**Electric maid automaton: product brief**

**Who and why**
- Shops and toy museums want a moving figure that makes passers-by stop. The figure is a maid in a cotton dress, apron and cap. She holds a wooden spoon and stands on a small wooden cabinet.
- Volume: 20 a year.

**What she does**
- Turns her head through at least 25°, nods through at least 12°, and swings her spoon arm through at least 20°.
- Repeats the sequence every 8 to 12 s, unattended, for 8 h a day.
- Stands in a relaxed pose, turned from the cabinet's front and leaning from a slim waist.
- Holds a spoon of up to 25 g.

**Size and mass**
- Footprint at most 400 × 400 mm; height at most 800 mm.
- At most 8 kg, so that one person can dress a window with her.

**Supply and place**
- 230 V, 50 Hz, 14 W, from a BS 1363 socket up to 1 m away.
- Dry indoor use on a table or window floor, without fixings.

**People will touch her**
- Loads: 100 N down on the head; 25 N sideways on the head or either arm, while she stands free.
- If her head or spoon arm is held or forced, she goes back to her sequence without repair.
- Nothing live, and no part of what drives her, can be reached without a tool. Any barrier takes a 50 N push.

**Upkeep**
- The drive can be taken out for service without undressing the figure.

**Maker**
- A small display workshop with a sewing room, 3D printing, paint shop, machine tools, sheet and tube work and joinery. Outside suppliers offer casting, moulding, gears, springs, plating and electrical parts.

The designer's answer:

**What the brief amounts to**

An 8 h day at 10 s a cycle is 2,880 cycles. The sequence never changes, so nothing needs programming. The hard loads come from hands, not from the motion: 25 N at the cap, about 710 mm up, is far more than the mechanism needs to move her.

**1. One motor and three cams**

Three servos could make the same motions. They would need a controller, a low-voltage supply and wiring in the figure, and each would reverse thousands of times a day. One synchronous gearmotor turns one way at a speed set by the mains. Its price is that no movement can be run alone.

The motor gives 15 rpm. A 20-tooth brass pinion and a 50-tooth acetal wheel bring the camshaft to 6 rpm, one turn in 10 s.

**2. The drive sits in the cabinet**

The motor's body is 60 mm across. The waist is 73 × 57 mm inside its 2.5 mm shell, so the motor can't go there. In the cabinet its mass also sits low. Motor, camshaft and levers share a folded steel chassis on the floor board, and push rods rise into the figure.

**3. The lean puts the nod rod on the neck's axis**

She faces 25° to her left, and leans 16° sideways and 7° forward. Together these tip her spine 17.4°, almost exactly along the row of cams. Carried down to lever height, the spine passes about 101 mm left of the cabinet's centre, so the nod cam stands there.

The nod rod therefore runs straight up the bore of the neck tube. A rod 20 mm beside the neck would shift about 5 mm when she turns 15°, and would disturb the nod.

**4. Cams and levers**

Each lever has its roller 50 mm from the pivot and its rod at 100 mm, which doubles the cam's lift. The rods lean 12 to 17°, which costs 2 to 5% of that travel.

| Motion | Lift | Travel at lever tip | Lever in the figure | Swing, about |
|---|---|---|---|---|
| Arm, twice a turn | 5 mm | 10 mm | 25 mm | 23° |
| Head turn | 5 mm | 10 mm | 20 mm, through an equal-armed bell crank | 28° |
| Nod | 3.2 mm | 6.4 mm | 25 mm | 14° |

The cams are 6 mm acetal and the rollers brass. Springs of 4.7 N, or 5.8 N for the arm, hold the levers down.

**5. Torque at each axis**

- Camshaft: the roller loads are about 21 N (arm), 14 N (nod) and 10.5 N (turn), on moment arms of 6, 1.6 and 2.5 mm. That is 0.18 N m before friction. The motor gives 0.4 × 2.5, less a tenth: 0.9 N m.
- Shoulder: the arm's weight asks about 0.09 N m; with friction, 0.15 N m is allowed for, and the camshaft's sum uses that. The clutch carries 38 N × 9 mm × tan 30° = 0.20 N m before friction.
- Head turn: about 0.03 N m is needed. The rod's 8 N preload on 20 mm gives 0.16 N m. On the way back the lever's spring gives 4.7 × 80 / 100 = 3.8 N at the rod, or 0.075 N m.
- Nod: about 0.08 N m is needed. 8 N on 25 mm gives 0.20 N m, and the lever's spring brings it back with 0.09 N m at mid-travel. At the cam's low side it pulls only 4.0 N, or 0.08 N m, which leaves no margin: this lever needs a stronger spring.

**6. What yields when someone holds her**

*Head.* The nod rod is 3 mm steel, 508 mm between ball centres, and buckles at π²EI/L² = 32 N. A 25 N push 60 mm above the nod pin would put 60 N into a rigid rod. So each head rod stands on a preloaded spring in a brass barrel and can sink 15 mm.

- Forced to its stop, the nod rod sinks about 7 mm, at 13 N.
- The turn rod sinks about 11.5 mm, at 16 N.
- Forced the other way, the lever lifts off its cam.

Toes on the small levers land on the frame or fork 2 to 4° beyond the working range, so a hand that leans on her head ends up on a toe and loads the head rods no further.

*Arm.* The right arm sits on its shaft by three shallow teeth under a coil spring. They ride out and click back in the same pose. The arm rod has no barrel, so it is 4 mm thick and buckles at about 150 N.

**7. One bent post carries her**

The nod rod occupies the spine, so the post's upper leg runs 18 mm to her left of it, with 8.8 mm clear between rod and post. It is 15.88 × 1.5 mm steel tube with a single bend.

25 N at the cap acts 530 mm above the flange: 13.3 N m over a section modulus of 223 mm³ is 59 MPa, against a yield of 235 MPa. Key screws enter the tube at both ends, so she can't be twisted or lifted off.

**8. Mains behind a guard**

The cabinet doors open without a tool, so a screwed 4 mm plywood guard closes the space behind them. Under 50 N it spans 216 mm between its blocks: 2,700 N mm over 277 mm³ is 10 MPa. The rod openings in the top board are 16 mm wide. They pass the ball ends, and the rod or barrel then leaves no room for a finger.

Flex and motor lead are clamped in a flame-retardant box with the terminal block and a double-pole switch. The earth runs to the motor case and the chassis. The live and neutral cores are sheathed outside the box, and no wire enters the figure.

**How the pieces are made, at 20 a year**

- Cabinet: routed plywood and oak, with sawn rails and blocks. Rails are bevelled where the router leaves a 3 mm corner radius.
- Chassis, frame, levers and fork: laser-cut sheet, folded where needed. Bush seats are reamed in pairs after folding, so that they line up.
- Shafts, hubs, bushes and rollers: turned steel and brass. Small levers are soldered to their hubs; the shoulder lever, neck lever and fork are keyed first.
- Cams: milled acetal plate. The wheel is also hobbed.
- Head, torso, hands and arms: PA12 printed from powder and painted. No mould pays at this volume.
- Skirt cage: eight bent wires and two rolled hoops.
- Costume: cotton, cut, sewn and pressed on blocks.

**Bought**

Gearmotor, ball ends, camshaft bushes, collars, hinges, catches, all mains parts, eyes, wig and fasteners.

**Assembly**

1. Glue the cabinet; fit and wire the mains box.
2. Build the drive on the floor board, raise it from below, fix it with six screws and plug in the motor.
3. Fit top board, cage, post and waist plate.
4. Lower the rods from the waist and screw them to the levers through the front; fit guard and doors.
5. Fit petticoat, skirt and apron.
6. Set the bench-built shoulders on the post. Set and lock the rod lengths at their upper ends, in the open.
7. Fit head, torso, bodice, arms, sleeves, hands, wig and cap.

For service, remove the guard, three lever screws, the motor plug and six floor screws. The drive comes down with the floor.

**Check against the brief**

- Footprint: met, 398 × 398 mm, which leaves the joiner 2 mm. Height: met, about 710 of 800 mm.
- Mass: not shown. Estimated at 7.1 to 7.9 kg without ballast and shell; to be weighed with both.
- Head turn about 28° (25° asked), arm about 23° (20°): met. Nod about 14° (12°): met by geometry, but its return has no torque to spare and is to be tested with a stronger spring.
- Cycle: met, 10 s (8 to 12 s). Eight hours a day: to be tested.
- Pose and slim waist: met.
- Spoon of 25 g: met. It adds at most 0.02 N m to the shoulder's 0.15 N m; the clutch carries 0.20 N m.
- Supply and 14 W: met. Flex: **missed** for a socket on the left. About 1.2 m lies outside the cabinet, on the right; the way round the back takes 0.7 m before the 1 m to the socket begins, so it must be 1.7 m.
- 100 N on the head: the post holds, as 100 N × 0.12 m over 223 mm³ is 54 MPa against 235 MPa; shoulder frame, fork, neck and printed bosses are to be tested, and both arms at 25 N.
- 25 N sideways, standing free: **missed**. On a 350 mm foot, with pads set in from its corners, she would weigh 6.5 kg and tip at about 64 N × 0.158 m / 0.71 m = 14 N at the cap. So the foot is 398 mm wide, its pads sit right in the corners, and its wider oak mouldings add 0.6 kg low down. At 7.1 kg she tips at about 69.6 N × 0.198 m / 0.71 m = 19 N, and at 24 N if pushed at the right fist, 0.57 m up. Holding 25 N on this foot would take 9.1 kg, over the mass limit. With no fixings allowed, she needs, before release, ballast to 8 kg and, as that alone holds only 78 N × 0.198 m / 0.71 m = 22 N, a cap well below 78 × 0.198 / 25 = 0.62 m. Ballast and the shell round the rods have to share the 0.1 to 0.9 kg that is left. The new height has to be worked out, and it changes post, rods, cage, skirt and the cams' places.
- Held head: met for the rods, 13 and 16 N against at least 32 N; the load on the toes has to be worked out. Held arm: to be tested. If the fist is pulled forward and down, the dry clutch can bind and put an estimated 50 to 70 N into the rod, still under its 150 N.
- No access without a tool: met by layout in the cabinet, to be checked with a test finger. Above it only cloth covers the rods, and a hand pushes cloth aside: **missed**. Before release, a stiff shell must be screwed round them from top board to torso, clear of their travel, and tested at 50 N. The neckline and the notch at her nape, under the wig, still need the test finger. Guard at 50 N: met, 10 MPa against at least 30 MPa for birch plywood with its face grain along the span.
- Service without undressing her: met.

The model doesn't yet have the changes needed before release: it still has the height of about 710 mm, and lacks the ballast, the stiff shell round the rods, the stronger nod spring and the longer flex.

design.py (build123d, millimetres) builds the pieces and their assembly, and ends with product, the parts list, where each made piece names the folder of its shop programs. Its other words: bodies: what moves as one, the first standing still; joins: how the copies of a body hold; joints: a tree, each at 0 in the pose drawn; stops: copies that meet at the end of a range; loops: pins that close a linkage; couples: gears, screws, belts and cables; followers: pushed along until they touch; springs: their two ends; cables: drawn only; order: each copy with the way it comes from, and how far; show: about six seconds of the product at work; beside: lies by the product; yearly: how many are made in a year; spec: the ratings, loads, sizes and flows of such a product; drives: what moves each axis; tools: tool points with their payload. Part 1 of 4:

FILE: design.py
"""Electric maid automaton: a dressed figure on a wooden cabinet, worked by one gearmotor, three cams and three rods."""

import functools
import math

from build123d import *


# ---------------------------------------------------------------- plinth
PAD, FOOT, FOOT_Z, BODY, WALL, TOP, TOP_Z, BOARD = 2, 398, 40, 276, 12, 306, 155, 9
TOE_Z, STEP, STEP_Z = 8, 5, 11  # edge of the foot, and the step in it
TOP_BEVEL, REBATE, ROUTER_R = 5, 6, 3
HALF, INSIDE, WALL_TOP, FLOOR_Z = BODY / 2, BODY / 2 - WALL, TOP_Z - BOARD, PAD + BOARD
SILL_Z, LINTEL_Z, CLEAT, RAIL_RELIEF = 42, 136, 18, 3
DOOR_T, DOOR_GAP, DOOR_EDGE, AJAR = 10, 1, 1, 16
DOOR_W, DOOR_H = INSIDE - 2 * DOOR_GAP, LINTEL_Z - SILL_Z - 2 * DOOR_GAP
LEAF, HINGE_ZS = 1.6, (55, 123)
FRAME_LEAF_HOLES, DOOR_LEAF_HOLES = [(6, -5.5), (6, 5.5)], [(-7.5, -4.5), (-7.5, 4.5), (-15.5, 0)]  # outward from the pin, up
KNOB_D, KNOB_L, KNOB_NECK, ROSE_D, ROSE_RIM, ROSE_T, KNOB_COVE, KNOB_TAP = 11, 15, 6, 14, 0.8, 2, 1, 7
CATCH_X, CATCH_H, CATCH_PITCH, CATCH_Y, STRIKE_T = 22, 14, 22, -INSIDE + CLEAT / 2, 1
TOP_SCREWS = [(s * (HALF - WALL / 2), y) for s in (-1, 1) for y in (-30, 30)] + [(x, HALF - WALL / 2) for x in (-25, 25)]  # under the hem
FLOOR_SCREWS = [(x, s * (INSIDE - CLEAT / 2 - 2)) for s in (-1, 1) for x in (-90, 0, 90)]
FLEX_Y, FLEX_Z, FLEX_D, GROMMET_D = 20, 110, 6, 10
BOX_AT, BOX_SIZE, BOX_WALL = (60, 104), (90, 60, 32), 2  # the mains box inside the back wall, x and z
SWITCH_IN_BOX, BLOCK_IN_BOX, CLAMPS_IN_BOX, BOX_FIXINGS, COVER_FIXINGS = (-19, 8), (19, 6), [(19, -20), (-19, -20)], [(0, -22), (0, 22)], [(x, y) for x in (-40, 40) for y in (-25, 25)]
CLAMP_PITCH, BLOCK_PITCH, SADDLE_H, CLAMP_GAP, CLAMP_GRIP = 18, 10, 4, 1.5, 4.5  # a cord clamp squeezes its 6 mm cord to 4.5, with 1.5 left to draw
GUARD_Y, GUARD_T, GUARD_W, GUARD_Z, GUARD_SCREW_ZS, GUARD_TIP = -96, 4, 246, (34, 138), (62, 116), 32  # unscrewed, it tips forward and comes out through the doors
TAG_L, TAG_W, TAG_T, TAG_AT = 110, 54, 0.5, Pos(260, 232, FLEX_D) * Rot(0, 0, 49) * Rot(0, -6, 0)
PLUG_AT = Pos(306, 271, 26.6) * Rot(0, 0, -15) * Rot(31, 0, 0)

# ---------------------------------------------------------------- drive, all of it
CAM_Y, CAM_Z, CAMSHAFT_D, FLAT = 48, 85, 8, 0.5
BASE_R, CAM_T, CAM_PITCH, NOD_X = 30, 6, 25, -101
OVAL_END_R = 26  # the arm cam is an oval of four arcs
CAMS = {"nod": (0, 3.2, 1, 70), "arm": (1, 5, 2, 28), "turn": (2, 5, 1, -90)}  # place, lift, lobes, a lobe's angle from upright
ROLLER_D, ROLLER_AT, ROD_AT, SPRING_AT, LEVER_T = 12, 50, 100, 80, 3
SPINDLE_D, SPINDLE_Y, SPINDLE_Z = 6, CAM_Y + ROLLER_AT, 123.5
ANCHOR_D, ANCHOR_L, ANCHOR_Z, ANCHOR_ASIDE, HOOK_Z = 4, 130, 46, 4, -9  # the lower hooks sit in the thread of an M4 rod, clear of the cams
# wire, outside diameter, coils, free length, fitted length: 4.7 and 5.8 N on the levers, 8 N in a relief barrel, 38 N on the arm's clutch
SPRINGS = {"head": (0.7, 6, 60, 48, 65), "arm": (0.7, 6, 55, 48, 67.5), "relief": (0.7, 6, 24, 48, 36), "clutch": (1.1, 9, 4, 15.5, 10.5)}
MODULE, PINION_TEETH, WHEEL_TEETH, BACKLASH, WHEEL_X = 1, 20, 50, 0.1, -19
PINION_Y = CAM_Y - MODULE * (PINION_TEETH + WHEEL_TEETH) / 2
MOTOR_D, MOTOR_L, MOTOR_SHAFT, MOTOR_PITCH, MOTOR_OFFSET, MOTOR_FLANGE = 60, 60, 7, 48, 12, 7
MOTOR_HOLES = [(PINION_Y - MOTOR_OFFSET + a * MOTOR_PITCH / 2, CAM_Z + b * MOTOR_PITCH / 2) for a in (-1, 1) for b in (-1, 1)]
SHEET = 2
CHEEK_X, CHASSIS_Y, CHASSIS_TOP = (-119, 1), (-40, 107), 133  # inner faces; front and back
CHASSIS_BOLTS = [(x, y) for x in (-103, -15) for y in (-28, 94)]
BASE_WINDOW, CHEEK_WINDOWS, WINDOW_R = ((-92, -24), (-26, 90)), [((-28, 30), (4, 121)), ((34, 30), (95, 62))], 6  # corners; the left cheek's let a hand reach the springs
EARTH_AT, SOCKET_SIZE, SOCKET_OUT = (-15, 28), (22, 10), 12  # the chassis's earth stud; the motor's three-pole socket
HUB_D, HUB_FLANGE, HUB_FLANGE_T, HUB_L, HUB_SPIGOT, HUB_BOLTS = 16, 30, 5, 14, 14, 23
BALL_D, BALL_L, EYE_D, SHANK_L, ROD_D, ROD_IN, ROD_THREAD = 8, 10, 12, 13, 3, 7, 10  # M3 ball end; the rod stops ROD_IN from its centre
# The two head rods stand on a spring in a barrel. If her head is held or forced, a rod sinks in at 8 to 16 N, under half of what buckles it, and comes back to its length.
RELIEVED, BARREL_D, BARREL_BORE, BARREL_FOOT, GUIDE_THREAD, GUIDE_IN, GUIDE_OUT, GUIDE_BORE, ROD_HEAD, STUD_L = ("nod", "turn"), 11, 6.8, 8, 8, 8.5, 12, 3.1, (6, 1.5), 35
ARM_ROD_D, ROD_NECK = 4, 12  # the arm's rod has no barrel and is thicker; its ends are turned down for the M3 threads
ROD_SLOT = (20, 16)  # in the top board
PLAY, FREE_PLAY, GLUE_GAP, PIN_PRESS = 0.04, 0.06, 0.05, 0.02  # of a shaft in its bush; of neck and shoulder in theirs; round a bonded bush; what an m6 dowel is larger than its reamed hole

# ---------------------------------------------------------------- figure
FACING, LEAN, STOOP, WAIST_Z = 25, 16, 7, 445  # she is turned to her left, and leans from the waist
FIGURE = Rot(0, 0, FACING)
UPPER = Pos(0, 0, WAIST_Z) * Rot(0, LEAN, 0) * Rot(STOOP, 0, 0)
TORSO = FIGURE * UPPER  # z along the spine, x across the shoulders
HEAD_AT = Pos(2, -17, 189) * Rot(0, 3, 0) * Rot(8, 0, 0)  # on the torso
HEAD = TORSO * HEAD_AT
CLOTH, SHELL = 1, 2.5  # cotton with its lining; wall of head, torso and arms
SEAM, HEM, PIPING_D = 10, 20, 2.5  # allowance at a seam, and at a hem that is folded twice; the cord round the collar
WAIST_X, WAIST_Y = 39, 31  # half sizes of the torso under the band
BAND_AT, BAND_W = Pos(0, 0, WAIST_Z + 2) * Rot(0, 6, 0), 24
SHOULDER_Y, SHOULDER_Z, ARMHOLE_X, ARMHOLE_GAP = 9, 86, 52, 1

# torso: z, half width, front, back, fullness
TORSO_ROWS = [(-26, WAIST_X, -WAIST_Y, WAIST_Y, 2), (-10, WAIST_X, -WAIST_Y, WAIST_Y, 2), (6, WAIST_X, -WAIST_Y, WAIST_Y, 2), (21, WAIST_X, -WAIST_Y, WAIST_Y, 2),
              (35, 42, -33, 33, 2.2), (50, 46, -37, 35, 2.4), (66, 50, -39, 36, 2.5), (82, 55, -39, 36, 2.5), (97, 56, -37, 35, 2.4), (108, 49, -34, 33, 2.2),
              (115, 37, -31, 30, 2), (120, 28, -30, 28, 2), (127, 27, -29, 27, 2)]
TORSO_FOOT, NECKLINE, SHOULDERS_BACK = -20, 120, 12
COLLAR_AT, COLLAR_BOX = Rot(0, 0, -9), ((-51, -60, 76), (-6, 60, NECKLINE + 1))

# skirt: z, her right, her left, front, back, share of the hem's spread, share of its height, depth of the folds
SKIRT_ROWS = [(TOP_Z, -150, 120, -138, 122, 1, 0, 0), (TOP_Z + 3, -150, 120, -138, 122, 0.99, 0.25, 0), (TOP_Z + 6, -150, 120, -138, 122, 0.92, 0.65, 0.5),
              (TOP_Z + 8, -150, 120, -138, 122, 0.74, 0.85, 1), (TOP_Z + 11, -150, 120, -138, 122, 0.45, 0.65, 2), (TOP_Z + 18, -150, 120, -138, 122, 0.17, 0.45, 3),
              (192, -149, 120, -138, 122, 0.03, 0.2, 4), (218, -149, 119, -137, 121, 0, 0, 4), (252, -145, 121, -134, 118, 0, 0, 4), (290, -138, 124, -126, 112, 0, 0, 4),
              (330, -126, 110, -112, 100, 0, 0, 4), (365, -109, 88, -93, 80, 0, 0, 3), (392, -88, 70, -73, 62, 0, 0, 2), (411, -69, 56, -55, 49, 0, 0, 1), (425, -53, 45, -42, 41, 0, 0, 0)]
# the hem lying on the board: bearing from her left side, reach, height
HEM_ROWS = [(0, 168, 22), (26, 161, 24), (48, 148, 16), (75, 142, 12), (110, 148, 12), (140, 156, 16), (165, 167, 22), (175, 180, 34), (184, 169, 24), (200, 160, 16),
            (220, 148, 6), (240, 150, 3), (260, 163, 3), (280, 169, 3), (297, 183, 4), (312, 166, 5), (330, 161, 10), (360, 168, 22)]
HEM_TUCKS = [(285, 14, 7), (327, 8, 14), (351, 11, 22), (381, 10, 22)]  # hollows behind the hem's roll: bearing, half width in degrees, depth
PLACKET_AT, PLACKET_Z, SKIRT_GATHERS = 370, 332, (24, 4)  # the opening at her left, and its lower end; number and depth of the gathers at the waist
# creases: bearing, half width in degrees, z of the middle, half length, rise
SKIRT_CREASES = [(PLACKET_AT, 8, PLACKET_Z + 24, 20, -8), (PLACKET_AT - 4, 12, PLACKET_Z - 10, 13, 7), (345, 5, 285, 30, -5)]
APRON_CREASES = [(232, 4, 420, 16, 3), (251, 3.5, 405, 24, 5), (279, 3.5, 385, 38, 5), (309, 4, 388, 22, 3), (281, 24, 352, 9, 5), (239, 14, 368, 10, 2)]
CAP_CREASES = [(267, 7, 66, 10, -4), (295, 7, 74, 5, -2)]
# apron: z, her right, her left, front, back, depth of the gathers
APRON_ROWS = [(TOP_Z, -158, 150, -168, 130, 3), (185, -157, 148, -164, 130, 3), (215, -156, 143, -158, 128, 3), (250, -151, 135, -150, 124, 2), (290, -145, 131, -142, 118, 0),
              (330, -133, 116, -126, 106, 0.5), (365, -116, 93, -102, 90, 2.5), (392, -99, 74, -79, 68, 4.5), (411, -81, 59, -60, 53, 4.5), (425, -63, 47, -45, 43, 3.5)]
APRON_FOLDS = [(245, -3, 4, 330), (268, 7, 5, 335), (288, -3, 6, 280), (303, 5, 6, 290)]  # bearing, rise, half width in degrees, z at which it dies out
BOW = [(26, 89, 366), (19, 70, 392), (11, 56, 413), (4, 44, 434), (-6, 40, 449), (-22, 40, 456), (-36, 40, 448), (-28, 43, 436), (-12, 43, 439), (0, 37, 447)]  # one apron string, from its end to the band
APRON_AT, APRON_BOX = Pos(0, 0, WAIST_Z + 1) * Rot(-21, -1, 42), ((-200, -200, -304), (48, 38, -6))

# head: z, half width, face, back
HEAD_ROWS = [(-73, 17, -9, 25), (-64, 17, -9, 25), (-57, 19, -15, 26), (-52, 24, -29, 27), (-46, 33, -38, 30), (-38, 39, -43, 34), (-29, 43, -45, 39), (-20, 44, -45, 43),
             (-11, 45, -45, 46), (-2, 45, -45, 48), (8, 45, -46, 49), (20, 44, -45, 48), (32, 38, -39, 42), (42, 28, -28, 32), (48, 16, -15, 19), (50, 5, -3, 7)]
# modelling of the face: x (both sides), z, half width, half height, rise
FEATURES = [(0, -19, 5, 4.5, 6), (0, -10, 3.5, 8, 3), (5, -21, 3, 2.5, 2), (19, -5, 10, 5.5, -2.5), (19, 3, 12, 3, 1), (24, -23, 11, 10, 3),
            (0, -29, 8, 2.2, 2.8), (0, -31.5, 10, 1.4, -1.5), (0, -34, 6.5, 2.2, 2.8), (0, -44, 9, 5, 2.5)]
EYE_X, EYE_Z, EYE_W, EYE_H, EYE_FLOOR = 19, -5, 15, 7, -35.5
# wig: z, half width, front, back, depth of the locks
WIG_ROWS = [(-58, 55, -40, 58, 3), (-52, 57, -42, 60, 3), (-44, 51, -42, 54, 2.5), (-32, 48, -45, 51, 2), (-18, 48, -48, 51, 1.5), (-4, 48, -49, 52, 1), (8, 48, -49, 52, 0.5), (20, 47, -48, 51, 0),
            (33, 41, -42, 45, 0), (44, 30, -30, 34, 0), (51, 17, -16, 20, 0), (53, 5, -3, 7, 0)]
# cap: z, her right, her left, front, back, forward tip, depth of the pleats
CAP_AT = Pos(1, 0, -9) * Rot(-24, 0, 0)  # on the head
CAP_ROWS = [(0, -50, 51, -52, 50, 0, 0), (10, -54, 54, -55, 50, 0, 0), (22, -58, 55, -57, 48, 0, 0), (33, -61, 54, -59, 46, 0, 0), (39, -56, 52, -59, 43, 1, 0), (46, -50, 51, -60, 40, 2, 0.5),
            (56, -44, 50, -62, 34, 4, 1), (66, -40, 48, -65, 26, 6, 1.5), (74, -33, 44, -67, 12, 9, 2), (79, -18, 38, -67, -10, 13, 2), (80, 2, 30, -64, -36, 19, 1.5), (78, 13, 21, -58, -50, 24, 0)]
CAP_PEAK, CAP_BAND_W = 11, 35  # the corner that stands up at her right; the band round her brow

# arms: corners of the centre line on the torso; then distance along it, radius, depth of creases, depth of gathers
ELBOW_R = 27
RIGHT_LINE = [(-54, 24, 86), (-73, -20, 82), (-50, -70, 76), (-15, -77, 85), (24, -80, 119)]
RIGHT_ROWS = [(0, 3, 0, 0), (2, 8, 0, 0), (7, 12.5, 0, 0.5), (14, 15, 0, 1), (24, 15, 0, 1.5), (35, 13.5, 1, 1), (46, 13, 2, 0), (58, 14, 2, 0), (72, 16, 1.5, 0), (88, 18, 1, 0),
              (103, 20, 0.5, 0), (116, 21, 0, 0), (127, 20, 0, 1), (136, 17.5, 0, 1.5), (142, 14, 0, 1), (148, 12, 0, 0), (156, 12, 0, 0), (167, 12, 0, 0), (178, 12, 0, 0), (189, 12, 0, 0)]
CUFF_ROWS = [(-26, 13.2, 0), (-21, 13, 0), (-16, 13.2, 0.5), (-11, 14, 1), (-5, 14.5, 2), (0, 15.5, 2.5)]  # z, radius, depth of the frill
WRIST_BACK, SLEEVE_END = 11, 6
LEFT_LINE = [(54, 14, 100), (76, 4, 68), (92, -2, 18), (87, -94, 64), (42, -91, 56)]
LEFT_ROWS = [(0, 3, 0, 0), (2, 8, 0, 0), (7, 14, 0, 0.5), (14, 17, 0, 1), (26, 19, 0, 1.5), (42, 19, 1, 1), (56, 16, 2, 0), (72, 18, 1.5, 0), (88, 20, 1, 0), (104, 20, 1, 0),
             (120, 19, 1, 0.5), (136, 18, 0, 2), (152, 17.5, 0, 3), (168, 17.5, 0, 3), (184, 16.5, 0, 2), (197, 13, 0, 2), (210, 13, 0, 3)]
SPOON_AT = Pos(61, -70, 143) * Rot(8, 0, 0)  # the middle of her fist, on the torso
SPOON_D, SPOON_FOOT, BOWL_Z, BOWL_L, BOWL_W, BOWL_T, BOWL_SIDE_R, BOWL_TIP_R = 10, -127, 50, 46, 24, 6, 30, 8
BUTTON_AT, BUTTON_D = Pos(-4, -32.7, 113.4) * Rot(67, 0, 0), 9

# ---------------------------------------------------------------- post, cage and shoulder frame, all of it
POST_D, POST_WALL, POST_BEND_R, POST_KNEE, POST_X, POST_Y, POST_HOLE = 15.88, 1.5, 50, -32, 18, 3, 16  # 5/8 in tube; its knee and upper leg on the torso
FLANGE_D, FLANGE_T, FLANGE_BOLTS, BOSS_D, FLANGE_H = 60, 5, 45, 26, 25
PLATE_Z, PLATE_T, PLATE_R, PLATE_COLLAR_D, PLATE_BOSS_D, PLATE_BOLTS, PLATE_COLLAR_H = 345, 6, 80, 36, 24, 29, 13
CAGE_AT, WIRE_D, RIBS, RIB_R, RIB_SUNK = FIGURE * Pos(-12, -6), 3, 8, 10, 6
HOOP_T, HOOP_W, HOOP_ZS = 1.5, 6, (195, 250)  # flat steel, as in a crinoline
RIB_LINE = [(112, TOP_Z - RIB_SUNK), (112, 262), (96, 303), (72, 333), (72, PLATE_Z + PLATE_T)]  # radius, z
BACK_Y, FRAME_X, EAR_X, EAR_Z, EAR_FRONT = 19, 33, 36, (69, 102), -6  # inner faces of the folded frame, on the torso
SHELF_Z, TOP_SHELF_Z, SHELF_X, TOP_SHELF_X, FRAME_Z = 47, 106, (-12, 32), 11, (50, 103)
SHELF_FRONT, TOP_SHELF_FRONT = -8.5, -12  # the lower shelf ends behind the nut on the bell crank
SOCKET_D, SOCKET_L, SOCKET_DEEP, SOCKET_PITCH = 24, 32, 22, 11
SHAFT_D, SHOULDER_LEVER, SHOULDER_BALL_X = 5, 25, -21
ARM_SEAT_X, ARM_WEB, ARM_HUB_D, ARM_BOSS_D, ARM_SCREW_Z = -53.5, 5, 22, 26, 9
# The right arm sits on its hub by three shallow teeth. If her hand is held or pressed down, they ride out before the arm's rod buckles, and click back in the same pose.
CLUTCH_GAP, CLUTCH_DEEP, CLUTCH_TOOTH, CLUTCH_ANGLE, CLUTCH_SPAN, CLUTCH_BEARINGS, CLUTCH_NECK, CLUTCH_PIN_X, CLUTCH_PIN_D = 0.5, 1.5, 1.6, 120, (5, 9), (0, 120, 240), 12, -46, 2
SHAFT_X = (ARM_SEAT_X - ARM_WEB - SPRINGS["clutch"][4], 42)
STOPS = {"shoulder": (-10, 20.5), "neck": (-18, 19), "nod": (-11.5, 7.5)}  # degrees at which a lever's toes land on the frame or the fork, 2 to 4 beyond what its cam gives
NECK_D, NECK_BORE, NECK_Z, NECK_LEVER, LINK_Z, NECK_KEY_ZS, DOG_D, DOG_HOLE = 10, 8, (44, 146), 20, 78, (62, 141), 2.5, 2.55  # 2.5 of room all round the nod rod
CRANK_X, CRANK_ARM = 28, 22
NOD_Z, NOD_LEVER, FORK_X, FORK_Z, PIN_D = 170, 25, 13, 150, 3
BLOCK_X, BLOCK_Y, BLOCK_Z, BLOCK_SIDE_ZS, BLOCK_FACE_ZS = (-9, 5), 8, (8, 49), (15, 33), (24, 42)  # head block, from the nod pin
HEAD_SEAM, HEAD_SCREWS, NAPE_Z = 21, [(x, 28) for x in (-27, 27)], -36  # from the nod pin
CHEST_SCREWS, WAIST_SCREWS = [(x, 99) for x in (-15, 15)], [(x, -4) for x in (-31, 31)]  # the right chest boss passes between the neck's collar and the arm rod's ball end
SADDLE_AT, SADDLE_PLAY, STANDOFF_D, STANDOFF_L = (21, -8), 0.3, 4.2, 6  # where both halves of the torso bear on the post; the left arm's threads
PEG_D, PEG_L, PEG_FLAT, CORE_END = 14, 14, 4.5, -3  # a flat on its peg clocks each hand
LEFT_CORE_L, LEFT_HAND_AT, LEFT_HAND_SIZE = 146, Pos(68, -91, 58) * Rot(0, 0, 30), 0.7

SPINE = Plane(TORSO).z_dir
NOD_PIN = Pos(0, -NOD_LEVER, NOD_Z)  # on the torso
CRANK_Z = LINK_Z - CRANK_ARM
ACROSS, FORWARD = Plane.YZ.location, Plane.XZ.location  # a piece's z along x, and along -y


# ---------------------------------------------------------------- lofted forms
def between(rows, steps):
    """The rows, and steps - 1 more between each two, on curves that never overshoot them."""
    rates = [[v - u for u, v in zip(a, b)] for a, b in zip(rows, rows[1:])]
    slopes = [rates[0], *([2 * p * q / (p + q) if p * q > 0 else 0 for p, q in zip(a, b)] for a, b in zip(rates, rates[1:])), rates[-1]]
    return [[(1 + 2 * t) * (1 - t) ** 2 * a + t * (1 - t) ** 2 * p + t * t * (3 - 2 * t) * b + t * t * (t - 1) * q for a, b, p, q in zip(rows[k], rows[k + 1], slopes[k], slopes[k + 1])]
            for k in range(len(rows) - 1) for t in (i / steps for i in range(steps))] + [list(rows[-1])]


def read(rows, x):
    """The row at x, by its first column."""
    a, b = next(((a, b) for a, b in zip(rows, rows[1:]) if x <= b[0]), rows[-2:])
    return [u + (v - u) * (x - a[0]) / (b[0] - a[0]) for u, v in zip(a, b)]


def turns(count):
    """Bearings round a section, from the back."""
    return [math.pi / 2 + 2 * math.pi * k / count for k in range(count)]


def oval(x0, x1, y0, y1, z, turn, out=0.0, full=2):
    """A point of an oval section, moved outward by out. full: 2 is an ellipse, 3 is squarer."""
    c, s = math.cos(turn), math.sin(turn)
    k = (abs(c) ** full + abs(s) ** full) ** (-1 / full)
    return Vector((x0 + x1) / 2 + ((x1 - x0) / 2 * k + out) * c, (y0 + y1) / 2 + ((y1 - y0) / 2 * k + out) * s, z)


def pleat(turn, count, shift=0.0):
    """0 in a fold's crease, 1 on its crest; the folds are uneven, as cloth falls."""
    return 0.5 + 0.5 * math.sin(count * turn + 1.3 * math.sin(3 * turn + 1) + shift)


def hump(x, half):
    return math.exp(-((x / half) ** 2))


def creases(rows, turn, z):
    return sum(rise * hump(math.degrees(turn) - bearing, wide) * hump(z - middle, long) for bearing, wide, middle, long, rise in rows)


def at(place, point):
    """A point of a frame, in the frame that holds it."""
    return (place * Pos(point)).position


def carried(place, rings):
    plane = Plane(place)
    return [[plane.from_local_coords(p) for p in ring] for ring in rings]


def lifted(rings, by, closed=()):
    """The same sections, by further out, square to the surface. closed: the ends (0, -1) that have a lid."""
    last, out = len(rings) - 1, []
    for i, ring in enumerate(rings):
        before, after = rings[max(i - 1, 0)], rings[min(i + 1, last)]
        ways = [(ring[(k + 1) % len(ring)] - ring[k - 1]).cross((after[k] - p).normalized() + (p - before[k]).normalized() if 0 < i < last else after[k] - before[k]).normalized() for k, p in enumerate(ring)]
        if i in (0, last):
            axis = (ring[len(ring) // 3] - ring[0]).cross(ring[2 * len(ring) // 3] - ring[0]).normalized()
            ways = [w - axis * w.dot(axis) + axis * (1 if i else -1) * ((-1 if i else 0) in closed) for w in ways]
        out.append([p + w * by for p, w in zip(ring, ways)])
    return out


def form(rings):
    """A smooth solid through sections of points."""
    return Solid.make_loft([Wire([Edge.make_spline(ring, periodic=True, parameters=list(range(len(ring) + 1)))]) for ring in rings])


def skin(inside, outside, closed=()):
    """The wall between two lofts."""
    faces, lids = [], []
    for rings in (outside, inside):
        side, *ends = form(rings).faces().sort_by(lambda f: f.geom_type == GeomType.PLANE)
        faces.append(side)
        lids.append(sorted(ends, key=lambda f: f.distance_to(rings[0][0])))
    for end in (0, -1):
        faces += [lids[0][end], lids[1][end]] if end in closed else [Face(lids[0][end].outer_wire(), [lids[1][end].outer_wire()])]
    return Solid(Shell(faces)).fix()


def keep(box):
    """Trims the part in hand to a box of two corners."""
    with Locations(box[0]):
        Box(*(b - a for a, b in zip(*box)), align=Align.MIN, mode=Mode.INTERSECT)


def garment(rings, box, closed=()):
    """A sewn garment as it is worn: its cloth over a block, within a box."""
    with BuildPart() as cloth:
        add(skin(rings, lifted(rings, CLOTH, closed), closed))
        keep(box)
    return cloth.part


def waist_ring(height, out, count):
    """Round the waist, at that height above the middle of the band."""
    spine, band = Plane(UPPER), Plane(BAND_AT)
    ring = [spine.from_local_coords(oval(-WAIST_X, WAIST_X, -WAIST_Y, WAIST_Y, 0, t, out)) for t in turns(count)]
    return [p + spine.z_dir * (height - (p - band.origin).dot(band.z_dir)) / spine.z_dir.dot(band.z_dir) for p in ring]


def gathered(rings, out):
    """A skirt's sections, drawn in to the band at the top."""
    top = [waist_ring(h, out, len(rings[0])) for h in (-BAND_W / 2 - 1, -BAND_W / 2 + 4, -2, 4, 10, 16)]
    return rings + [[(a + b) / 2 for a, b in zip(rings[-1], top[0])]] + top


def skirt_block():
    hem, rings, (count, deep) = between(HEM_ROWS, 6), [], SKIRT_GATHERS
    for z, x0, x1, y0, y1, spread, rise, fold in between(SKIRT_ROWS, 2):
        ring = []
        for t in turns(4 * count):
            _, reach, high = read(hem, math.degrees(t) % 360)
            free = 1 - hump(math.degrees(t) - 268, 62) ** 2 * (1 - spread)  # the apron smooths the front
            body = oval(x0, x1, y0, y1, z, t, fold * free * (2 * pleat(t, 9, z / 120) - 1.2) - deep * hump(z - 406, 30) * (0.5 + 0.5 * math.cos(count * t)) + creases(SKIRT_CREASES, t, z))
            edge = Vector(reach * math.cos(t), reach * math.sin(t), z)
            tuck = hump(spread - 0.42, 0.22) * sum(depth * hump(math.degrees(t) - bearing, half) for bearing, half, depth in HEM_TUCKS)
            ring.append(body + (edge - body) * spread + Vector(0, 0, rise * (high * (0.7 + 0.6 * pleat(t, 11, 4 * spread)) - tuck)))
        rings.append(ring)
    return gathered(rings, CLOTH)


def apron_block():
    fold = lambda t, z: sum(rise * hump(math.degrees(t) - bearing, half) / (1 + math.exp((z - top) / 15)) for bearing, rise, half, top in APRON_FOLDS)
    rings = [[oval(x0, x1, y0, y1, z, t, deep * pleat(t, 22 if z > 290 else 8) * hump(math.degrees(t) - 275, 110) + fold(t, z) + creases(APRON_CREASES, t, z)) for t in turns(132)] for z, x0, x1, y0, y1, deep in between(APRON_ROWS, 2)]
    return carried(APRON_AT.inverse(), gathered(rings, 2 * CLOTH))


def band_block():
    return carried(BAND_AT.inverse(), [waist_ring(h, 3 * CLOTH, 36) for h in (-BAND_W, 0, BAND_W)])


def torso_rings(gathers=0.0):
    rings = [[oval(-w, w, y0, y1, z, t, gathers * hump(z - 46, 13) * pleat(t, 14), full) for t in turns(72 if gathers else 40)] for z, w, y0, y1, full in between(TORSO_ROWS, 2)]
    return [[p + Vector(0, SHOULDERS_BACK * (p.X / 55) ** 6 * hump(p.Z - SHOULDER_Z, 30), 0) for p in ring] for ring in rings]


def bodice_block():
    return torso_rings(gathers=1.5)


def collar_block(side):
    rings = lifted(torso_rings()[10:], CLOTH)
    return carried((COLLAR_AT if side < 0 else COLLAR_AT.inverse()).inverse(), rings)


def head_rings(out=0.0, modelled=False):
    rings = []
    for z, w, y0, y1 in between(HEAD_ROWS, 4 if modelled else 2):
        ring = []
        for t in turns(72 if modelled else 32):
            p = oval(-w, w, y0, y1, z, t + (0.6 * math.cos(t) if modelled else 0))
            rise = sum(r * hump(p.Z - fz, h) * sum(hump(p.X - x, b) for x in {fx, -fx}) for fx, fz, b, h, r in FEATURES) if modelled and p.Y < 0 else 0
            ring.append(p - Vector(0, rise, 0))
        rings.append(ring)
    return lifted(rings, out, (-1,)) if out else rings


def cap_block():
    rings = []
    for z, x0, x1, y0, y1, tip, deep in between(CAP_ROWS, 2):
        ring = [oval(x0, x1, y0, y1, z, t, deep * (pleat(t, 9) - 0.5) + creases(CAP_CREASES, t, z) * min(deep, 1)) for t in turns(63)]
        peak = CAP_PEAK * hump(z - 71, 11) * min(deep, 1)
        rings.append([p + Vector(0, 0, (p.Y - (y0 + y1) / 2) * math.tan(math.radians(tip)) + deep * (pleat(t, 9) - 0.5) * tip / 12) + Vector(-0.5, 0.2, 0.6) * peak * hump(math.degrees(t) - 175, 24) for p, t in zip(ring, turns(63))])
    return rings


def cap_band_block():
    return lifted(cap_block()[:9], CLOTH)


@functools.cache
def arm_line(side):
    with BuildLine() as line:
        FilletPolyline(RIGHT_LINE if side < 0 else LEFT_LINE, radius=ELBOW_R)
    return line.wire()


def arm_rings(side, out=0.0, creased=False, span=(0, 999)):
    line, rings, across = arm_line(side), [], Vector(-side, 0, 0)
    for s, r, crease, gather in between(RIGHT_ROWS if side < 0 else LEFT_ROWS, 3 if creased else 2):
        share = min(s / line.length, 1)
        way = line.tangent_at(share)
        centre = line.position_at(share) + way * max(s - line.length, 0)
        across = (across - way * across.dot(way)).normalized()
        if span[0] <= s <= span[1]:
            rings.append([centre + (across * math.cos(t) + way.cross(across) * math.sin(t)) * (r + out + creased * (crease * (0.5 + 0.5 * math.sin(s / 3.2 + 2.5 * math.sin(t))) + gather * pleat(t, 8, s / 25))) for t in turns(48 if creased else 16)])
    return rings


def wrist():
    """Where the right cuff ends and the hand begins, z along the forearm."""
    a, b = map(Vector, RIGHT_LINE[-2:])
    return Location(Plane(b - (b - a).normalized() * WRIST_BACK, z_dir=b - a))


def cuff_block():
    return [[oval(-r, r, -r, r, z, t, deep * pleat(t, 9)) for t in turns(54)] for z, r, deep in between(CUFF_ROWS, 2)]


def mirrored(box):
    return (-box[1][0], *box[0][1:]), (-box[0][0], *box[1][1:])


# each garment: its block, the box that its finished edges lie on, and the block's closed ends
SLEEVE_X = ARMHOLE_X + ARMHOLE_GAP
COSTUME = {
    "skirt": (skirt_block, ((-220, -220, 0), (220, 220, WAIST_Z + 1)), ()),
    "apron": (apron_block, APRON_BOX, ()),
    "waistband": (band_block, ((-60, -60, -BAND_W / 2), (60, 60, BAND_W / 2)), ()),
    "bodice_front": (bodice_block, ((-ARMHOLE_X, -60, TORSO_FOOT), (ARMHOLE_X, SHOULDER_Y, NECKLINE)), ()),
    "bodice_back": (bodice_block, ((-ARMHOLE_X, SHOULDER_Y, TORSO_FOOT), (ARMHOLE_X, 60, NECKLINE)), ()),
    "right_collar": (lambda: collar_block(-1), COLLAR_BOX, ()),
    "left_collar": (lambda: collar_block(1), mirrored(COLLAR_BOX), ()),
    "right_sleeve": (lambda: arm_rings(-1, creased=True), ((-120, -120, 0), (-SLEEVE_X, 50, 150)), (0,)),
    "right_forearm_sleeve": (lambda: arm_rings(-1, creased=True), ((-SLEEVE_X, -120, 0), (SLEEVE_END, -22, 150)), (0,)),
    "right_cuff": (cuff_block, ((-30, -30, -30), (30, 30, 10)), ()),
    "left_sleeve": (lambda: arm_rings(1, creased=True), ((SLEEVE_X, -140, -20), (140, 50, 150)), (0,)),
    "cap": (cap_block, ((-90, -90, -10), (90, 90, 130)), (-1,)),
    "cap_band": (cap_band_block, ((-90, -90, -10), (90, 90, CAP_BAND_W)), ()),
}


def sewn(name):
    block, box, closed = COSTUME[name]
    return garment(block(), box, closed)


# ---------------------------------------------------------------- helpers for plain features
def toward(point, way, across=None):
    """A place at the point, with z along the way."""
    way = Vector(way).normalized()
    across = Vector(across or ((0, 1, 0) if abs(way.X) > 0.9 else (1, 0, 0)))
    return Location(Plane(Vector(point), across - way * across.dot(way), way))


def bore(point, way, d, depth, sink=0, mode=Mode.SUBTRACT):
    """A hole from the point along the way, countersunk to sink."""
    with Locations(toward(point, way)):
        Cylinder(d / 2, depth, align=(Align.CENTER, Align.CENTER, Align.MIN), mode=mode)
        if sink:
            Cone(sink / 2, d / 2, (sink - d) / 2, align=(Align.CENTER, Align.CENTER, Align.MIN), mode=mode)


def boss(point, way, d, length):
    bore(point, way, d, length, mode=Mode.ADD)


def brick(low, high, mode=Mode.ADD):
    with Locations(low):
        Box(*(b - a for a, b in zip(low, high)), align=Align.MIN, mode=mode)


def turned(profile):
    """The outline (radius, z), revolved about z."""
    with BuildPart() as part:
        with BuildSketch(Plane.XZ):
            Polygon(*profile, align=None)
        revolve(axis=Axis.Z)
    return part.part


def stepped(steps, hole=0.0, edge=0.3):
    """An outline for turned(): steps of (diameter, from z, to z) round a hole, chamfered at both ends."""
    line = [(d / 2, z) for d, *zs in steps for z in zs]
    (r0, z0), (r1, z1) = line[0], line[-1]
    line = [(r0 - edge, z0), (r0, z0 + edge), *line[1:-1], (r1, z1 - edge), (r1 - edge, z1)]
    return [(hole / 2, z0), *line, (hole / 2, z1)]


def lever_outline(root_r, tips):
    """Arms (x, y, radius) that taper from a round root."""
    with BuildSketch() as outline:
        Circle(root_r)
        for x, y, r in tips:
            way, spread = math.atan2(y, x), math.acos((root_r - r) / math.hypot(x, y))
            a, b = (Vector(math.cos(way + s * spread), math.sin(way + s * spread)) for s in (-1, 1))
            Polygon(a * root_r, Vector(x, y) + a * r, Vector(x, y) + b * r, b * root_r, align=None)
            with Locations((x, y)):
                Circle(r)
    return outline.sketch


def toes(stops, bearing, gap, reach, r):
    """Two arms for lever_outline() that land, at the angles of the stops, on a wall that lies at that bearing and gap from the pivot."""
    return [(*polar(reach, bearing - math.copysign(math.degrees(math.acos((gap - r) / reach)), stop) - stop), r) for stop in stops]


def keyed_hole(d, flat):
    """A round hole with one flat, toward y."""
    with BuildSketch() as hole:
        Circle(d / 2)
        split(bisect_by=Plane.XZ.offset(-flat))
    return hole.sketch


def plate(outline, thickness, holes=()):
    """The outline with its holes (x, y, d), from z = 0 up."""
    with BuildPart() as part:
        with BuildSketch():
            add(outline)
            for x, y, d in holes:
                with Locations((x, y)):
                    Circle(d / 2, mode=Mode.SUBTRACT)
        extrude(amount=thickness)
    return part.part


def polar(r, degrees):
    return r * math.cos(math.radians(degrees)), r * math.sin(math.radians(degrees))


def folded(section, thickness, span, plane):
    """Sheet along the inner corners of a section that turns left, with its bends."""
    with BuildPart() as part:
        with BuildSketch(plane.offset(span[0])):
            ways = [(Vector(b) - Vector(a)).normalized() for a, b in zip(section, section[1:])]
            outs = [Vector(w.Y, -w.X) * thickness for w in ways]
            outer = [Vector(section[0]) + outs[0], *(Vector(p) + a + b for p, a, b in zip(section[1:], outs, outs[1:])), Vector(section[-1]) + outs[-1]]
            with BuildLine():
                FilletPolyline(section, radius=thickness)
                FilletPolyline(outer, radius=2 * thickness)
                Line(section[0], outer[0])
                Line(section[-1], outer[-1])
            make_face()
        extrude(amount=span[1] - span[0], dir=plane.z_dir)
    return part.part


def bent(points, radius, d, wall=0):
    with BuildPart() as part:
        with BuildLine() as line:
            FilletPolyline(points, radius=radius)
        with BuildSketch(Plane(points[0], z_dir=Vector(points[1]) - Vector(points[0]))):
            Circle(d / 2)
            if wall:
                Circle(d / 2 - wall, mode=Mode.SUBTRACT)
        sweep(path=line.wire())
    return part.part


# ---------------------------------------------------------------- standard parts, to their sizes
@functools.cache
def screw(d, length, head, high):
    """A pan-head screw: the head on z = 0, the shank below."""
    with BuildPart() as part:
        add(turned([(0, -length), (0.38 * d, -length), (d / 2, 0.12 * d - length), (d / 2, 0), (head / 2, 0), (head / 2, 0.45 * high), (0.3 * head, high), (0, high)]))
        brick((-0.3 * head, -0.1 * d, 0.5 * high), (0.3 * head, 0.1 * d, high), Mode.SUBTRACT)
        brick((-0.1 * d, -0.3 * head, 0.5 * high), (0.1 * d, 0.3 * head, high), Mode.SUBTRACT)
    return part.part


def pan_screw(d, length):  # ISO 7045
    return screw(d, length, *{3: (5.6, 2.4), 4: (8, 3.1)}[d])


@functools.cache
def hex_screw(length):  # ISO 4017 M3
    with BuildPart() as part:
        with BuildSketch():
            RegularPolygon(5.5 / 2, 6, major_radius=False)
        extrude(amount=2)
        boss((0, 0, 0), (0, 0, -1), 3, length)
    return part.part


@functools.cache
def tapping_screw(length):  # 2.9, pan head
    with BuildPart() as part:
        add(turned([(0, -length), (0.3, -length), (1.45, 2.3 - length), (1.45, 0), (2.75, 0), (2.75, 1.4), (1.8, 2.4), (0, 2.4)]))
        brick((-3, -0.3, 1.4), (3, 0.3, 3), Mode.SUBTRACT)
    return part.part


@functools.cache
def sunk_screw(d, length, head, point):
    with BuildPart() as part:
        add(turned([(0, -length), (0.05 * d if point else 0.4 * d, -length), (d / 2, (1.2 if point else 0.1) * d - length), (d / 2, (d - head) / 2), (head / 2, 0), (0, 0)]))
        brick((-0.35 * head, -0.1 * d, -0.25 * d), (0.35 * head, 0.1 * d, 0), Mode.SUBTRACT)
    return part.part


def wood_screw(d, length):
    return sunk_screw(d, length, 2 * d, True)


@functools.cache
def set_screw(d, length, dog=0):  # ISO 4026, or ISO 4028 with its dog point; the top face on z = 0
    tip = [(DOG_D / 2, -length), (DOG_D / 2, dog - length), (0.38 * d, dog - length)] if dog else [(0.38 * d, -length)]
    with BuildPart() as part:
        add(turned([(0, -length), *tip, (d / 2, 0.12 * d + dog - length), (d / 2, 0), (0, 0)]))
        with BuildSketch():
            RegularPolygon(d / 4, 6, major_radius=False)
        extrude(amount=-0.4 * d, mode=Mode.SUBTRACT)
    return part.part


@functools.cache
def nut(d, flats, high, insert=0):
    with BuildPart() as part:
        with BuildSketch():
            RegularPolygon(flats / 2, 6, major_radius=False)
        extrude(amount=high)
        if insert:
            boss((0, 0, high), (0, 0, 1), flats - 0.6, insert)
        bore((0, 0, 0), (0, 0, 1), d, high + insert)
    return part.part


def nylon_nut(d):  # ISO 10511
    return nut(d, *{3: (5.5, 2.4, 1.6), 4: (7, 3.2, 1.8)}[d])


@functools.cache
def washer(hole, d, high):
    return turned([(hole / 2, 0), (d / 2, 0), (d / 2, high), (hole / 2, high)])


def standoff(length):  # self-clinching, M3
    return washer(3, STANDOFF_D, length)


@functools.cache
def e_clip(groove, d):  # DIN 6799
    with BuildPart() as part:
        add(washer(groove, d, 0.7))
        brick((0, -0.4 * groove, 0), (d, 0.4 * groove, 1), Mode.SUBTRACT)
    return part.part


@functools.cache
def dowel(d, length):  # ISO 2338
    return turned(stepped([(d, 0, length)], edge=0.1 * d))


@functools.cache
def collar(hole, length=8, thread=4):  # DIN 705 A, tapped toward x
    with BuildPart() as part:
        add(turned(stepped([(2 * hole, 0, length)], hole, 0.4)))
        bore((0, 0, length / 2), (1, 0, 0), thread, hole)
    return part.part


def make_camshaft_bush():  # sintered bronze, 8 x 12 x 8 with a flange, r7 in an H7 seat
    return turned(stepped([(12, -6, 0), (16, 0, 2)], CAMSHAFT_D))


def make_ball():
    with BuildPart() as part:
        Sphere(BALL_D / 2, rotation=(0, 90, 0))
        boss((-BALL_L / 2, 0, 0), (1, 0, 0), 4.6, BALL_L)
        bore((-BALL_L / 2, 0, 0), (1, 0, 0), 3.1, BALL_L)
    return part.part


def make_ball_socket():
    with BuildPart() as part:
        boss((-1.75, 0, 0), (1, 0, 0), EYE_D, 3.5)
        boss((0, 0, 5), (0, 0, 1), 5.5, SHANK_L - 5)
        Sphere(BALL_D / 2 + 0.04, rotation=(0, 90, 0), mode=Mode.SUBTRACT)
        bore((0, 0, SHANK_L), (0, 0, -1), ROD_D, SHANK_L - ROD_IN + 1.5)
    return part.part


def make_motor():  # 60 mm synchronous gearmotor; its shaft at the origin, out of the face z = 0
    with BuildPart() as part:
        with BuildSketch():
            with Locations((0, -MOTOR_OFFSET)):
                RectangleRounded(MOTOR_D, MOTOR_D, 6)
        extrude(amount=-MOTOR_FLANGE)
        boss((0, -MOTOR_OFFSET, 0), (0, 0, -1), MOTOR_D - 1, 22)
        boss((0, -MOTOR_OFFSET, 0), (0, 0, -1), MOTOR_D - 4, MOTOR_L)
        boss((0, 0, 0), (0, 0, 1), 14, 4)
        bore((0, 0, 4), (0, 0, -1), MOTOR_SHAFT + 0.06, 20)
        for y, z in MOTOR_HOLES:
            bore((z - CAM_Z, y - PINION_Y, 0), (0, 0, -1), 4, MOTOR_FLANGE)
        with BuildSketch(Plane.XY.offset(-MOTOR_L)):  # its shrouded socket, for live, earth and neutral
            with Locations((0, -MOTOR_OFFSET)):
                Rectangle(*SOCKET_SIZE)
                add(mirror(plug_section(0.1), Plane.YZ, mode=Mode.PRIVATE), mode=Mode.SUBTRACT)
        extrude(amount=-SOCKET_OUT)
        brick((-SOCKET_SIZE[0] / 2, -MOTOR_OFFSET - 1.2, -MOTOR_L - 6.1), (SOCKET_SIZE[0] / 2, -MOTOR_OFFSET + 1.2, -MOTOR_L - 2), Mode.SUBTRACT)  # windows for the plug's barbs
    return part.part


def plug_section(play=0.0):
    """Of the motor's plug: one corner is cut off, so that it goes in one way only."""
    a, b = (size / 2 - 1.5 + play for size in SOCKET_SIZE)
    with BuildSketch() as section:
        Polygon((-a, -b), (a, -b), (a, b - 2.5), (a - 2.5, b), (-a, b), align=None)
    return section.sketch


def make_motor_plug():  # its face on z = 0, the lead's hood behind
    with BuildPart() as part:
        extrude(plug_section(), SOCKET_OUT)
        brick((-SOCKET_SIZE[0] / 2, -SOCKET_SIZE[1] / 2, SOCKET_OUT), (SOCKET_SIZE[0] / 2, SOCKET_SIZE[1] / 2, SOCKET_OUT + 12))
        bore((0, 0, SOCKET_OUT + 12), (0, 0, -1), FLEX_D, 8)
        with BuildSketch(Plane.XZ):  # a sprung barb at each side
            Polygon((SOCKET_SIZE[0] / 2 - 1.5, 3), (SOCKET_SIZE[0] / 2 - 0.9, 6), (SOCKET_SIZE[0] / 2 - 1.5, 6), align=None)
            mirror(about=Plane.YZ)
        extrude(amount=1, both=True)
    return part.part


def make_motor_shaft():
    with BuildPart() as part:
        add(turned(stepped([(MOTOR_SHAFT, -15.9, 23)])))
        brick((MOTOR_SHAFT / 2 - FLAT, -4, 5), (4, 4, 23), Mode.SUBTRACT)
    return part.part


def hinge_leaf(outline, holes, knuckles, pin):
    """A leaf on the face y = 0, its pin upright through (0, -LEAF)."""
    with BuildPart() as part:
        with BuildSketch(Plane.XZ):
            add(outline)
        extrude(amount=LEAF)
        bore((0, -LEAF, -12), (0, 0, 1), 2 * LEAF + 0.3, 24)
        side = math.copysign(1, holes[0][0])
        for z0, z1 in knuckles:
            boss((0, -LEAF, z0), (0, 0, 1), 2 * LEAF, z1 - z0)
            brick((min(0, 2.5 * side), -LEAF, z0), (max(0, 2.5 * side), 0, z1))
        bore((0, -LEAF, -9), (0, 0, 1), 1.6 if pin else 1.7, 18, mode=Mode.ADD if pin else Mode.SUBTRACT)
        for x, z in holes:
            bore((x, -LEAF, z), (0, 1, 0), 2.2, LEAF, 4)
    return part.part


def make_frame_leaf():
    with BuildSketch() as outline:
        with Locations((4, 0)):
            Rectangle(6, 18)
        with Locations(*[(x, z * 1.1) for x, z in FRAME_LEAF_HOLES], (8, 0)):
            Circle(4)
    return hinge_leaf(outline.sketch, FRAME_LEAF_HOLES, [(-9, -3.1), (3.1, 9)], True)


def make_door_leaf():
    with BuildSketch() as outline:
        Polygon((-1, 9), (-7, 8), (-22, 0), (-7, -8), (-1, -9), align=None)
        with Locations(*[(x, z * 1.2) for x, z in DOOR_LEAF_HOLES]):
            Circle(4.6)
    return hinge_leaf(outline.sketch, DOOR_LEAF_HOLES, [(-3, 3)], False)


def make_catch():  # brass-cased magnetic catch, its face on y = 0
    reach = CATCH_Y + HALF - DOOR_T - STRIKE_T
    with BuildPart() as part:
        brick((-7, 0, 0), (7, reach + 5, CATCH_H))
        brick((-15, reach - 5, 0), (15, reach + 5, 1.5))
        for side in (-1, 1):
            bore((side * CATCH_PITCH / 2, reach, 0), (0, 0, 1), 3.2, 2)
    return part.part


def make_strike():
    with BuildPart() as part:
        boss((0, 0, 0), (0, 0, 1), 12, STRIKE_T)
        bore((0, 0, STRIKE_T), (0, 0, -1), 2.2, STRIKE_T, 4)
    return part.part


def make_grommet():
    return turned([(FLEX_D / 2, -1.5), (6.5, -1.5), (6.5, 0), (GROMMET_D / 2, 0), (GROMMET_D / 2, WALL), (6.5, WALL), (6.5, WALL + 1.5), (FLEX_D / 2, WALL + 1.5)])


def cord_jaw():
    """Half of a cord clamp, its groove on top along y."""
    with BuildPart() as part:
        brick((-13, -5, 0), (13, 5, SADDLE_H))
        bore((0, -5, SADDLE_H + FLEX_D / 2 - (CLAMP_GRIP - CLAMP_GAP) / 2), (0, 1, 0), FLEX_D, 10)
        for side in (-1, 1):
            bore((side * CLAMP_PITCH / 2, 0, 0), (0, 0, 1), 3.2, SADDLE_H)
    return part.part


def make_cord_saddle():
    return cord_jaw()


def make_cord_clamp():
    return cord_jaw()


def make_terminal_block():
    with BuildPart() as part:
        brick((-9, -14, 0), (9, 14, 8))
        for y in (-BLOCK_PITCH, 0, BLOCK_PITCH):
            for side in (-1, 1):
                boss((4.5 * side, y, 8), (0, 0, 1), 4.2, 5)
                bore((9 * side, y, 4), (-side, 0, 0), 3, 5)
        for side in (-1, 1):
            bore((0, side * BLOCK_PITCH / 2, 0), (0, 0, 1), 3.2, 8)
    return part.part


CORD_Z = BOX_WALL + SADDLE_H + CLAMP_GAP / 2
CLAMP_FIXINGS, BLOCK_FIXINGS = ([(x + s * pitch / 2, y) for x, y in places for s in (-1, 1)] for places, pitch in ((CLAMPS_IN_BOX, CLAMP_PITCH), ([BLOCK_IN_BOX], BLOCK_PITCH)))
BOX_HOLES = CLAMP_FIXINGS + BLOCK_FIXINGS + BOX_FIXINGS


def make_mains_box():  # a stock box, pierced for the switch, two cords and the screws
    wide, high, deep = BOX_SIZE
    with BuildPart() as part:
        with BuildSketch():
            RectangleRounded(wide, high, 5)
        extrude(amount=deep - BOX_WALL)
        with BuildSketch(Plane.XY.offset(BOX_WALL)):
            RectangleRounded(wide - 2 * BOX_WALL, high - 2 * BOX_WALL, 5 - BOX_WALL)
            with Locations(*COVER_FIXINGS):
                Circle(4, mode=Mode.SUBTRACT)
        extrude(amount=deep, mode=Mode.SUBTRACT)
        with Locations(SWITCH_IN_BOX):
            Box(19.2, 13, 2 * BOX_WALL, mode=Mode.SUBTRACT)
        for x, y in COVER_FIXINGS:
            bore((x, y, deep - BOX_WALL), (0, 0, -1), 2.3, 10)
        for x, y in BOX_HOLES:
            bore((x, y, 0), (0, 0, 1), 3.2, BOX_WALL)
        for x, _ in CLAMPS_IN_BOX:
            bore((x, -high / 2, CORD_Z), (0, 1, 0), FLEX_D + 0.5, BOX_WALL)
    return part.part


def make_terminal_cover():
    return plate(RectangleRounded(*BOX_SIZE[:2], 5), BOX_WALL, [(x, y, 3.2) for x, y in COVER_FIXINGS])


def make_switch():  # double-pole rocker, the panel's face on z = 0
    with BuildPart() as part:
        brick((-10.5, -7.5, 0), (10.5, 7.5, 2))
        brick((-9.5, -6.4, -13), (9.5, 6.4, 0))
        with BuildSketch(Plane.XZ):  # two sprung barbs
            Polygon((9.5, -BOX_WALL - 0.05), (10.1, -BOX_WALL - 0.05), (9.5, -7), align=None)
            mirror(about=Plane.YZ)
        extrude(amount=4, both=True)
        for side in (-1, 1):
            brick((side * 8 - 0.5, -6.4, -10), (side * 8 + 0.5, 6.4, 0), Mode.SUBTRACT)
        with BuildSketch(Plane.XZ):
            Polygon((-8, 2), (8, 2), (8, 5), (0, 3), (-8, 2.6), align=None)
        extrude(amount=5, both=True)
        for x in (-5, 5):
            for y in (-3.5, 3.5):
                brick((x - 0.4, y - 2.4, -19), (x + 0.4, y + 2.4, -13))
    return part.part


def make_earth_tag():
    with BuildPart() as part:
        add(washer(4.3, 8, 0.8))
        brick((3, -1.5, 0), (9, 1.5, 0.8))
        boss((7, 0, 2), (1, 0, 0), 4, 7)
    return part.part

def make_plug():  # BS 1363; the flex enters at the origin and the pins point to -y
    with BuildPart() as part:
        with BuildSketch(Plane.XZ.offset(-10)):
            Polygon((0, -25), (26, -25), (50, -13), (50, 13), (26, 25), (0, 25), align=None)
            fillet(vertices(), 6)
        extrude(amount=20)
        fillet(part.faces().sort_by(Axis.Y)[-1].edges(), 3)
        boss((1, 0, 0), (-1, 0, 0), 10, 4)
        add(make_plug_pins(), mode=Mode.SUBTRACT)
    return part.part


def make_plug_pins():  # live and neutral 22.2 apart, and 22.2 from the earth
    with BuildPart() as part:
        brick((14, -9, -14.3), (42.2, -8, 14.3))
        for z in (-11.1, 11.1):
            brick((14, -27.7, z - 3.2), (18, -8, z + 3.2))
        brick((34.2, -32.7, -2), (42.2, -8, 2))
    return part.part


def make_eye():  # flat-backed glass eye
    with BuildPart() as part:
        with BuildSketch():
            Ellipse(EYE_W / 2 - 0.1, EYE_H / 2 - 0.1)
        with BuildSketch(Plane.XY.offset(1.5)):
            Ellipse(EYE_W / 2 - 0.6, EYE_H / 2 - 0.4)
        with BuildSketch(Plane.XY.offset(2.8)):
            Circle(2)
        loft()
    return part.part


def make_button():
    with BuildPart() as part:
        with BuildSketch(Plane.XZ):
            Ellipse(BUTTON_D / 2, 4)
            Rectangle(BUTTON_D, BUTTON_D, align=Align.MIN, mode=Mode.INTERSECT)
        revolve(axis=Axis.Z)
    return part.part


def make_bead():
    with BuildPart() as part:
        Sphere(2.2)
        bore((0, 0, -3), (0, 0, 1), 1.5, 6)
    return part.part


# ---------------------------------------------------------------- plinth
FOOT_SECTION = [(0, PAD), ((FOOT - BODY) / 2, PAD), ((FOOT - BODY) / 2, TOE_Z), ((FOOT - BODY) / 2 - STEP, TOE_Z + 0.5), ((FOOT - BODY) / 2 - STEP, STEP_Z), (0, FOOT_Z)]  # out from the wall, z
SILL_SECTION = [(0, 0), (WALL, 0), (WALL, SILL_Z - PAD - RAIL_RELIEF), (WALL - RAIL_RELIEF, SILL_Z - PAD), (0, SILL_Z - PAD)]
LINTEL_SECTION = [(0, 0), (WALL - RAIL_RELIEF, 0), (WALL, RAIL_RELIEF), (WALL, WALL_TOP - LINTEL_Z), (0, WALL_TOP - LINTEL_Z)]
CLEAT_L, CLEAT_H, CORNER_H = 2 * INSIDE, SILL_Z - FLOOR_Z, WALL_TOP - SILL_Z


def strip(section, length):
    with BuildPart() as part:
        with BuildSketch(Plane.YZ):
            Polygon(*section, align=None)
        extrude(amount=length / 2, both=True)
    return part.part


def make_moulding():
    with BuildPart() as part:
        add(strip(FOOT_SECTION, FOOT + 10))
        for side in (-1, 1):
            split(bisect_by=Plane((side * HALF, 0, 0), z_dir=(-side, 1, 0)))
    return part.part


def make_sill():
    return strip(SILL_SECTION, BODY)


def make_lintel():
    return strip(LINTEL_SECTION, BODY)


def side_outline():
    with BuildSketch() as outline:
        Polygon((-INSIDE, PAD), (INSIDE + REBATE, PAD), (INSIDE + REBATE, WALL_TOP), (-INSIDE, WALL_TOP), (-INSIDE, LINTEL_Z), (-HALF, LINTEL_Z), (-HALF, SILL_Z), (-INSIDE, SILL_Z), align=None)
        fillet([v for v in outline.vertices() if abs(v.X + INSIDE) < 0.01 and PAD < v.Y < WALL_TOP], ROUTER_R)
    return outline.sketch


def edge_pilots(back):
    """Pilot holes in a wall's edges: point, way, diameter, depth."""
    tops = [((a, WALL_TOP, WALL / 2), (0, -1, 0), 2.1, 18) for a in sorted({x if back else y for x, y in (TOP_SCREWS[4:] if back else TOP_SCREWS[:4])})]
    return tops + [((-HALF, z + dz, WALL / 2), (1, 0, 0), 1.4, 12) for z in HINGE_ZS for _, dz in FRAME_LEAF_HOLES if not back]


def side_wall(holes):
    with BuildPart() as part:
        add(plate(side_outline(), WALL, holes))
        for hole in edge_pilots(False):
            bore(*hole)
    return part.part


def make_left_wall():
    return side_wall([])


def make_right_wall():
    return side_wall([(FLEX_Y, FLEX_Z, GROMMET_D)])


SWITCH_X, SWITCH_Z = (a + b for a, b in zip(BOX_AT, SWITCH_IN_BOX))
BOX_PILOTS, BOX_PILOT_DEEP = [(BOX_AT[0] + x, BOX_AT[1] + y) for x, y in BOX_HOLES], 9.5


def switch_opening():  # a finger reaches the rocker through it
    with BuildSketch() as opening:
        with Locations((SWITCH_X, SWITCH_Z)):
            RectangleRounded(28, 22, 4)
    return opening.sketch


def make_back_wall():
    with BuildPart() as part:
        brick((-HALF, PAD, 0), (HALF, WALL_TOP, WALL))
        for x in (-HALF, INSIDE):
            brick((x, PAD, WALL - REBATE), (x + WALL, WALL_TOP, WALL), Mode.SUBTRACT)
        extrude(switch_opening(), WALL, mode=Mode.SUBTRACT)
        for x, z in BOX_PILOTS:
            bore((x, z, WALL), (0, 0, -1), 2.1, BOX_PILOT_DEEP)
        for hole in edge_pilots(True):
            bore(*hole)
    return part.part


def cleat_pilots(front):
    lower = [((x, abs(y) - INSIDE + CLEAT / 2, 0), (0, 0, 1), 2.1, 18) for x, y in FLOOR_SCREWS[:3]]
    return lower + [((s * CATCH_X + k * CATCH_PITCH / 2, 0, CLEAT_H), (0, 0, -1), 2.1, 10) for s in (-1, 1) for k in (-1, 1) if front]


def cleat(front):
    with BuildPart() as part:
        brick((-CLEAT_L / 2, -CLEAT / 2, 0), (CLEAT_L / 2, CLEAT / 2, CLEAT_H))
        for hole in cleat_pilots(front):
            bore(*hole)
    return part.part


def make_front_cleat():
    return cleat(True)


def make_back_cleat():
    return cleat(False)


def make_corner_block():
    with BuildPart() as part:
        Box(CLEAT, CLEAT, CORNER_H)
    return part.part


GUARD_BLOCK_HOLES = [((0, -CLEAT / 2, z - SILL_Z - CORNER_H / 2), (0, 1, 0), 2.1, 13) for z in GUARD_SCREW_ZS]


def make_guard_block():
    with BuildPart() as part:
        Box(CLEAT, CLEAT, CORNER_H)
        for hole in GUARD_BLOCK_HOLES:
            bore(*hole)
    return part.part


def make_pad():
    return plate(Circle(12), PAD)


FLOOR_W = 2 * INSIDE - 1


def make_floor():
    with BuildPart() as part:
        with BuildSketch():
            Rectangle(FLOOR_W, FLOOR_W)
        extrude(amount=BOARD)
        for x, y in FLOOR_SCREWS:
            bore((x, y, 0), (0, 0, 1), 3.3, BOARD, 6)
        for x, y in CHASSIS_BOLTS:
            bore((x, y, 0), (0, 0, 1), 4.5, BOARD, 9)
    return part.part


def make_top_board():
    with BuildPart() as part:
        brick((-TOP / 2, -TOP / 2, 0), (TOP / 2, TOP / 2, BOARD))
        chamfer(part.faces().sort_by(Axis.Z)[0].edges(), TOP_BEVEL)
        for x, y in TOP_SCREWS:
            bore((x, y, BOARD), (0, 0, -1), 3.3, BOARD, 6)
        for x, y in FLANGE_HOLES:
            bore((x, y, 0), (0, 0, 1), 4.5, BOARD)
        for x, y in RIB_FEET:
            bore((x, y, BOARD), (0, 0, -1), WIRE_D + 0.1, RIB_SUNK)
        extrude(rod_slots(), BOARD, mode=Mode.SUBTRACT)
    return part.part


def rod_slots():  # a rod goes down through each with its ball end on, and then leaves no room for a finger
    with BuildSketch() as slots:
        for name in CAMS:
            with Locations(rod_crossing(name, TOP_Z - BOARD / 2)):
                if name in RELIEVED:
                    SlotOverall(*ROD_SLOT)
                else:
                    Circle(ROD_SLOT[1] / 2)
    return slots.sketch


def door_pilots():
    """A door about its middle, the face on z = 0 and the hinges toward x."""
    middle = (SILL_Z + LINTEL_Z) / 2
    return [(DOOR_W / 2 + DOOR_GAP + x, z - middle + dz) for z in HINGE_ZS for x, dz in DOOR_LEAF_HOLES]
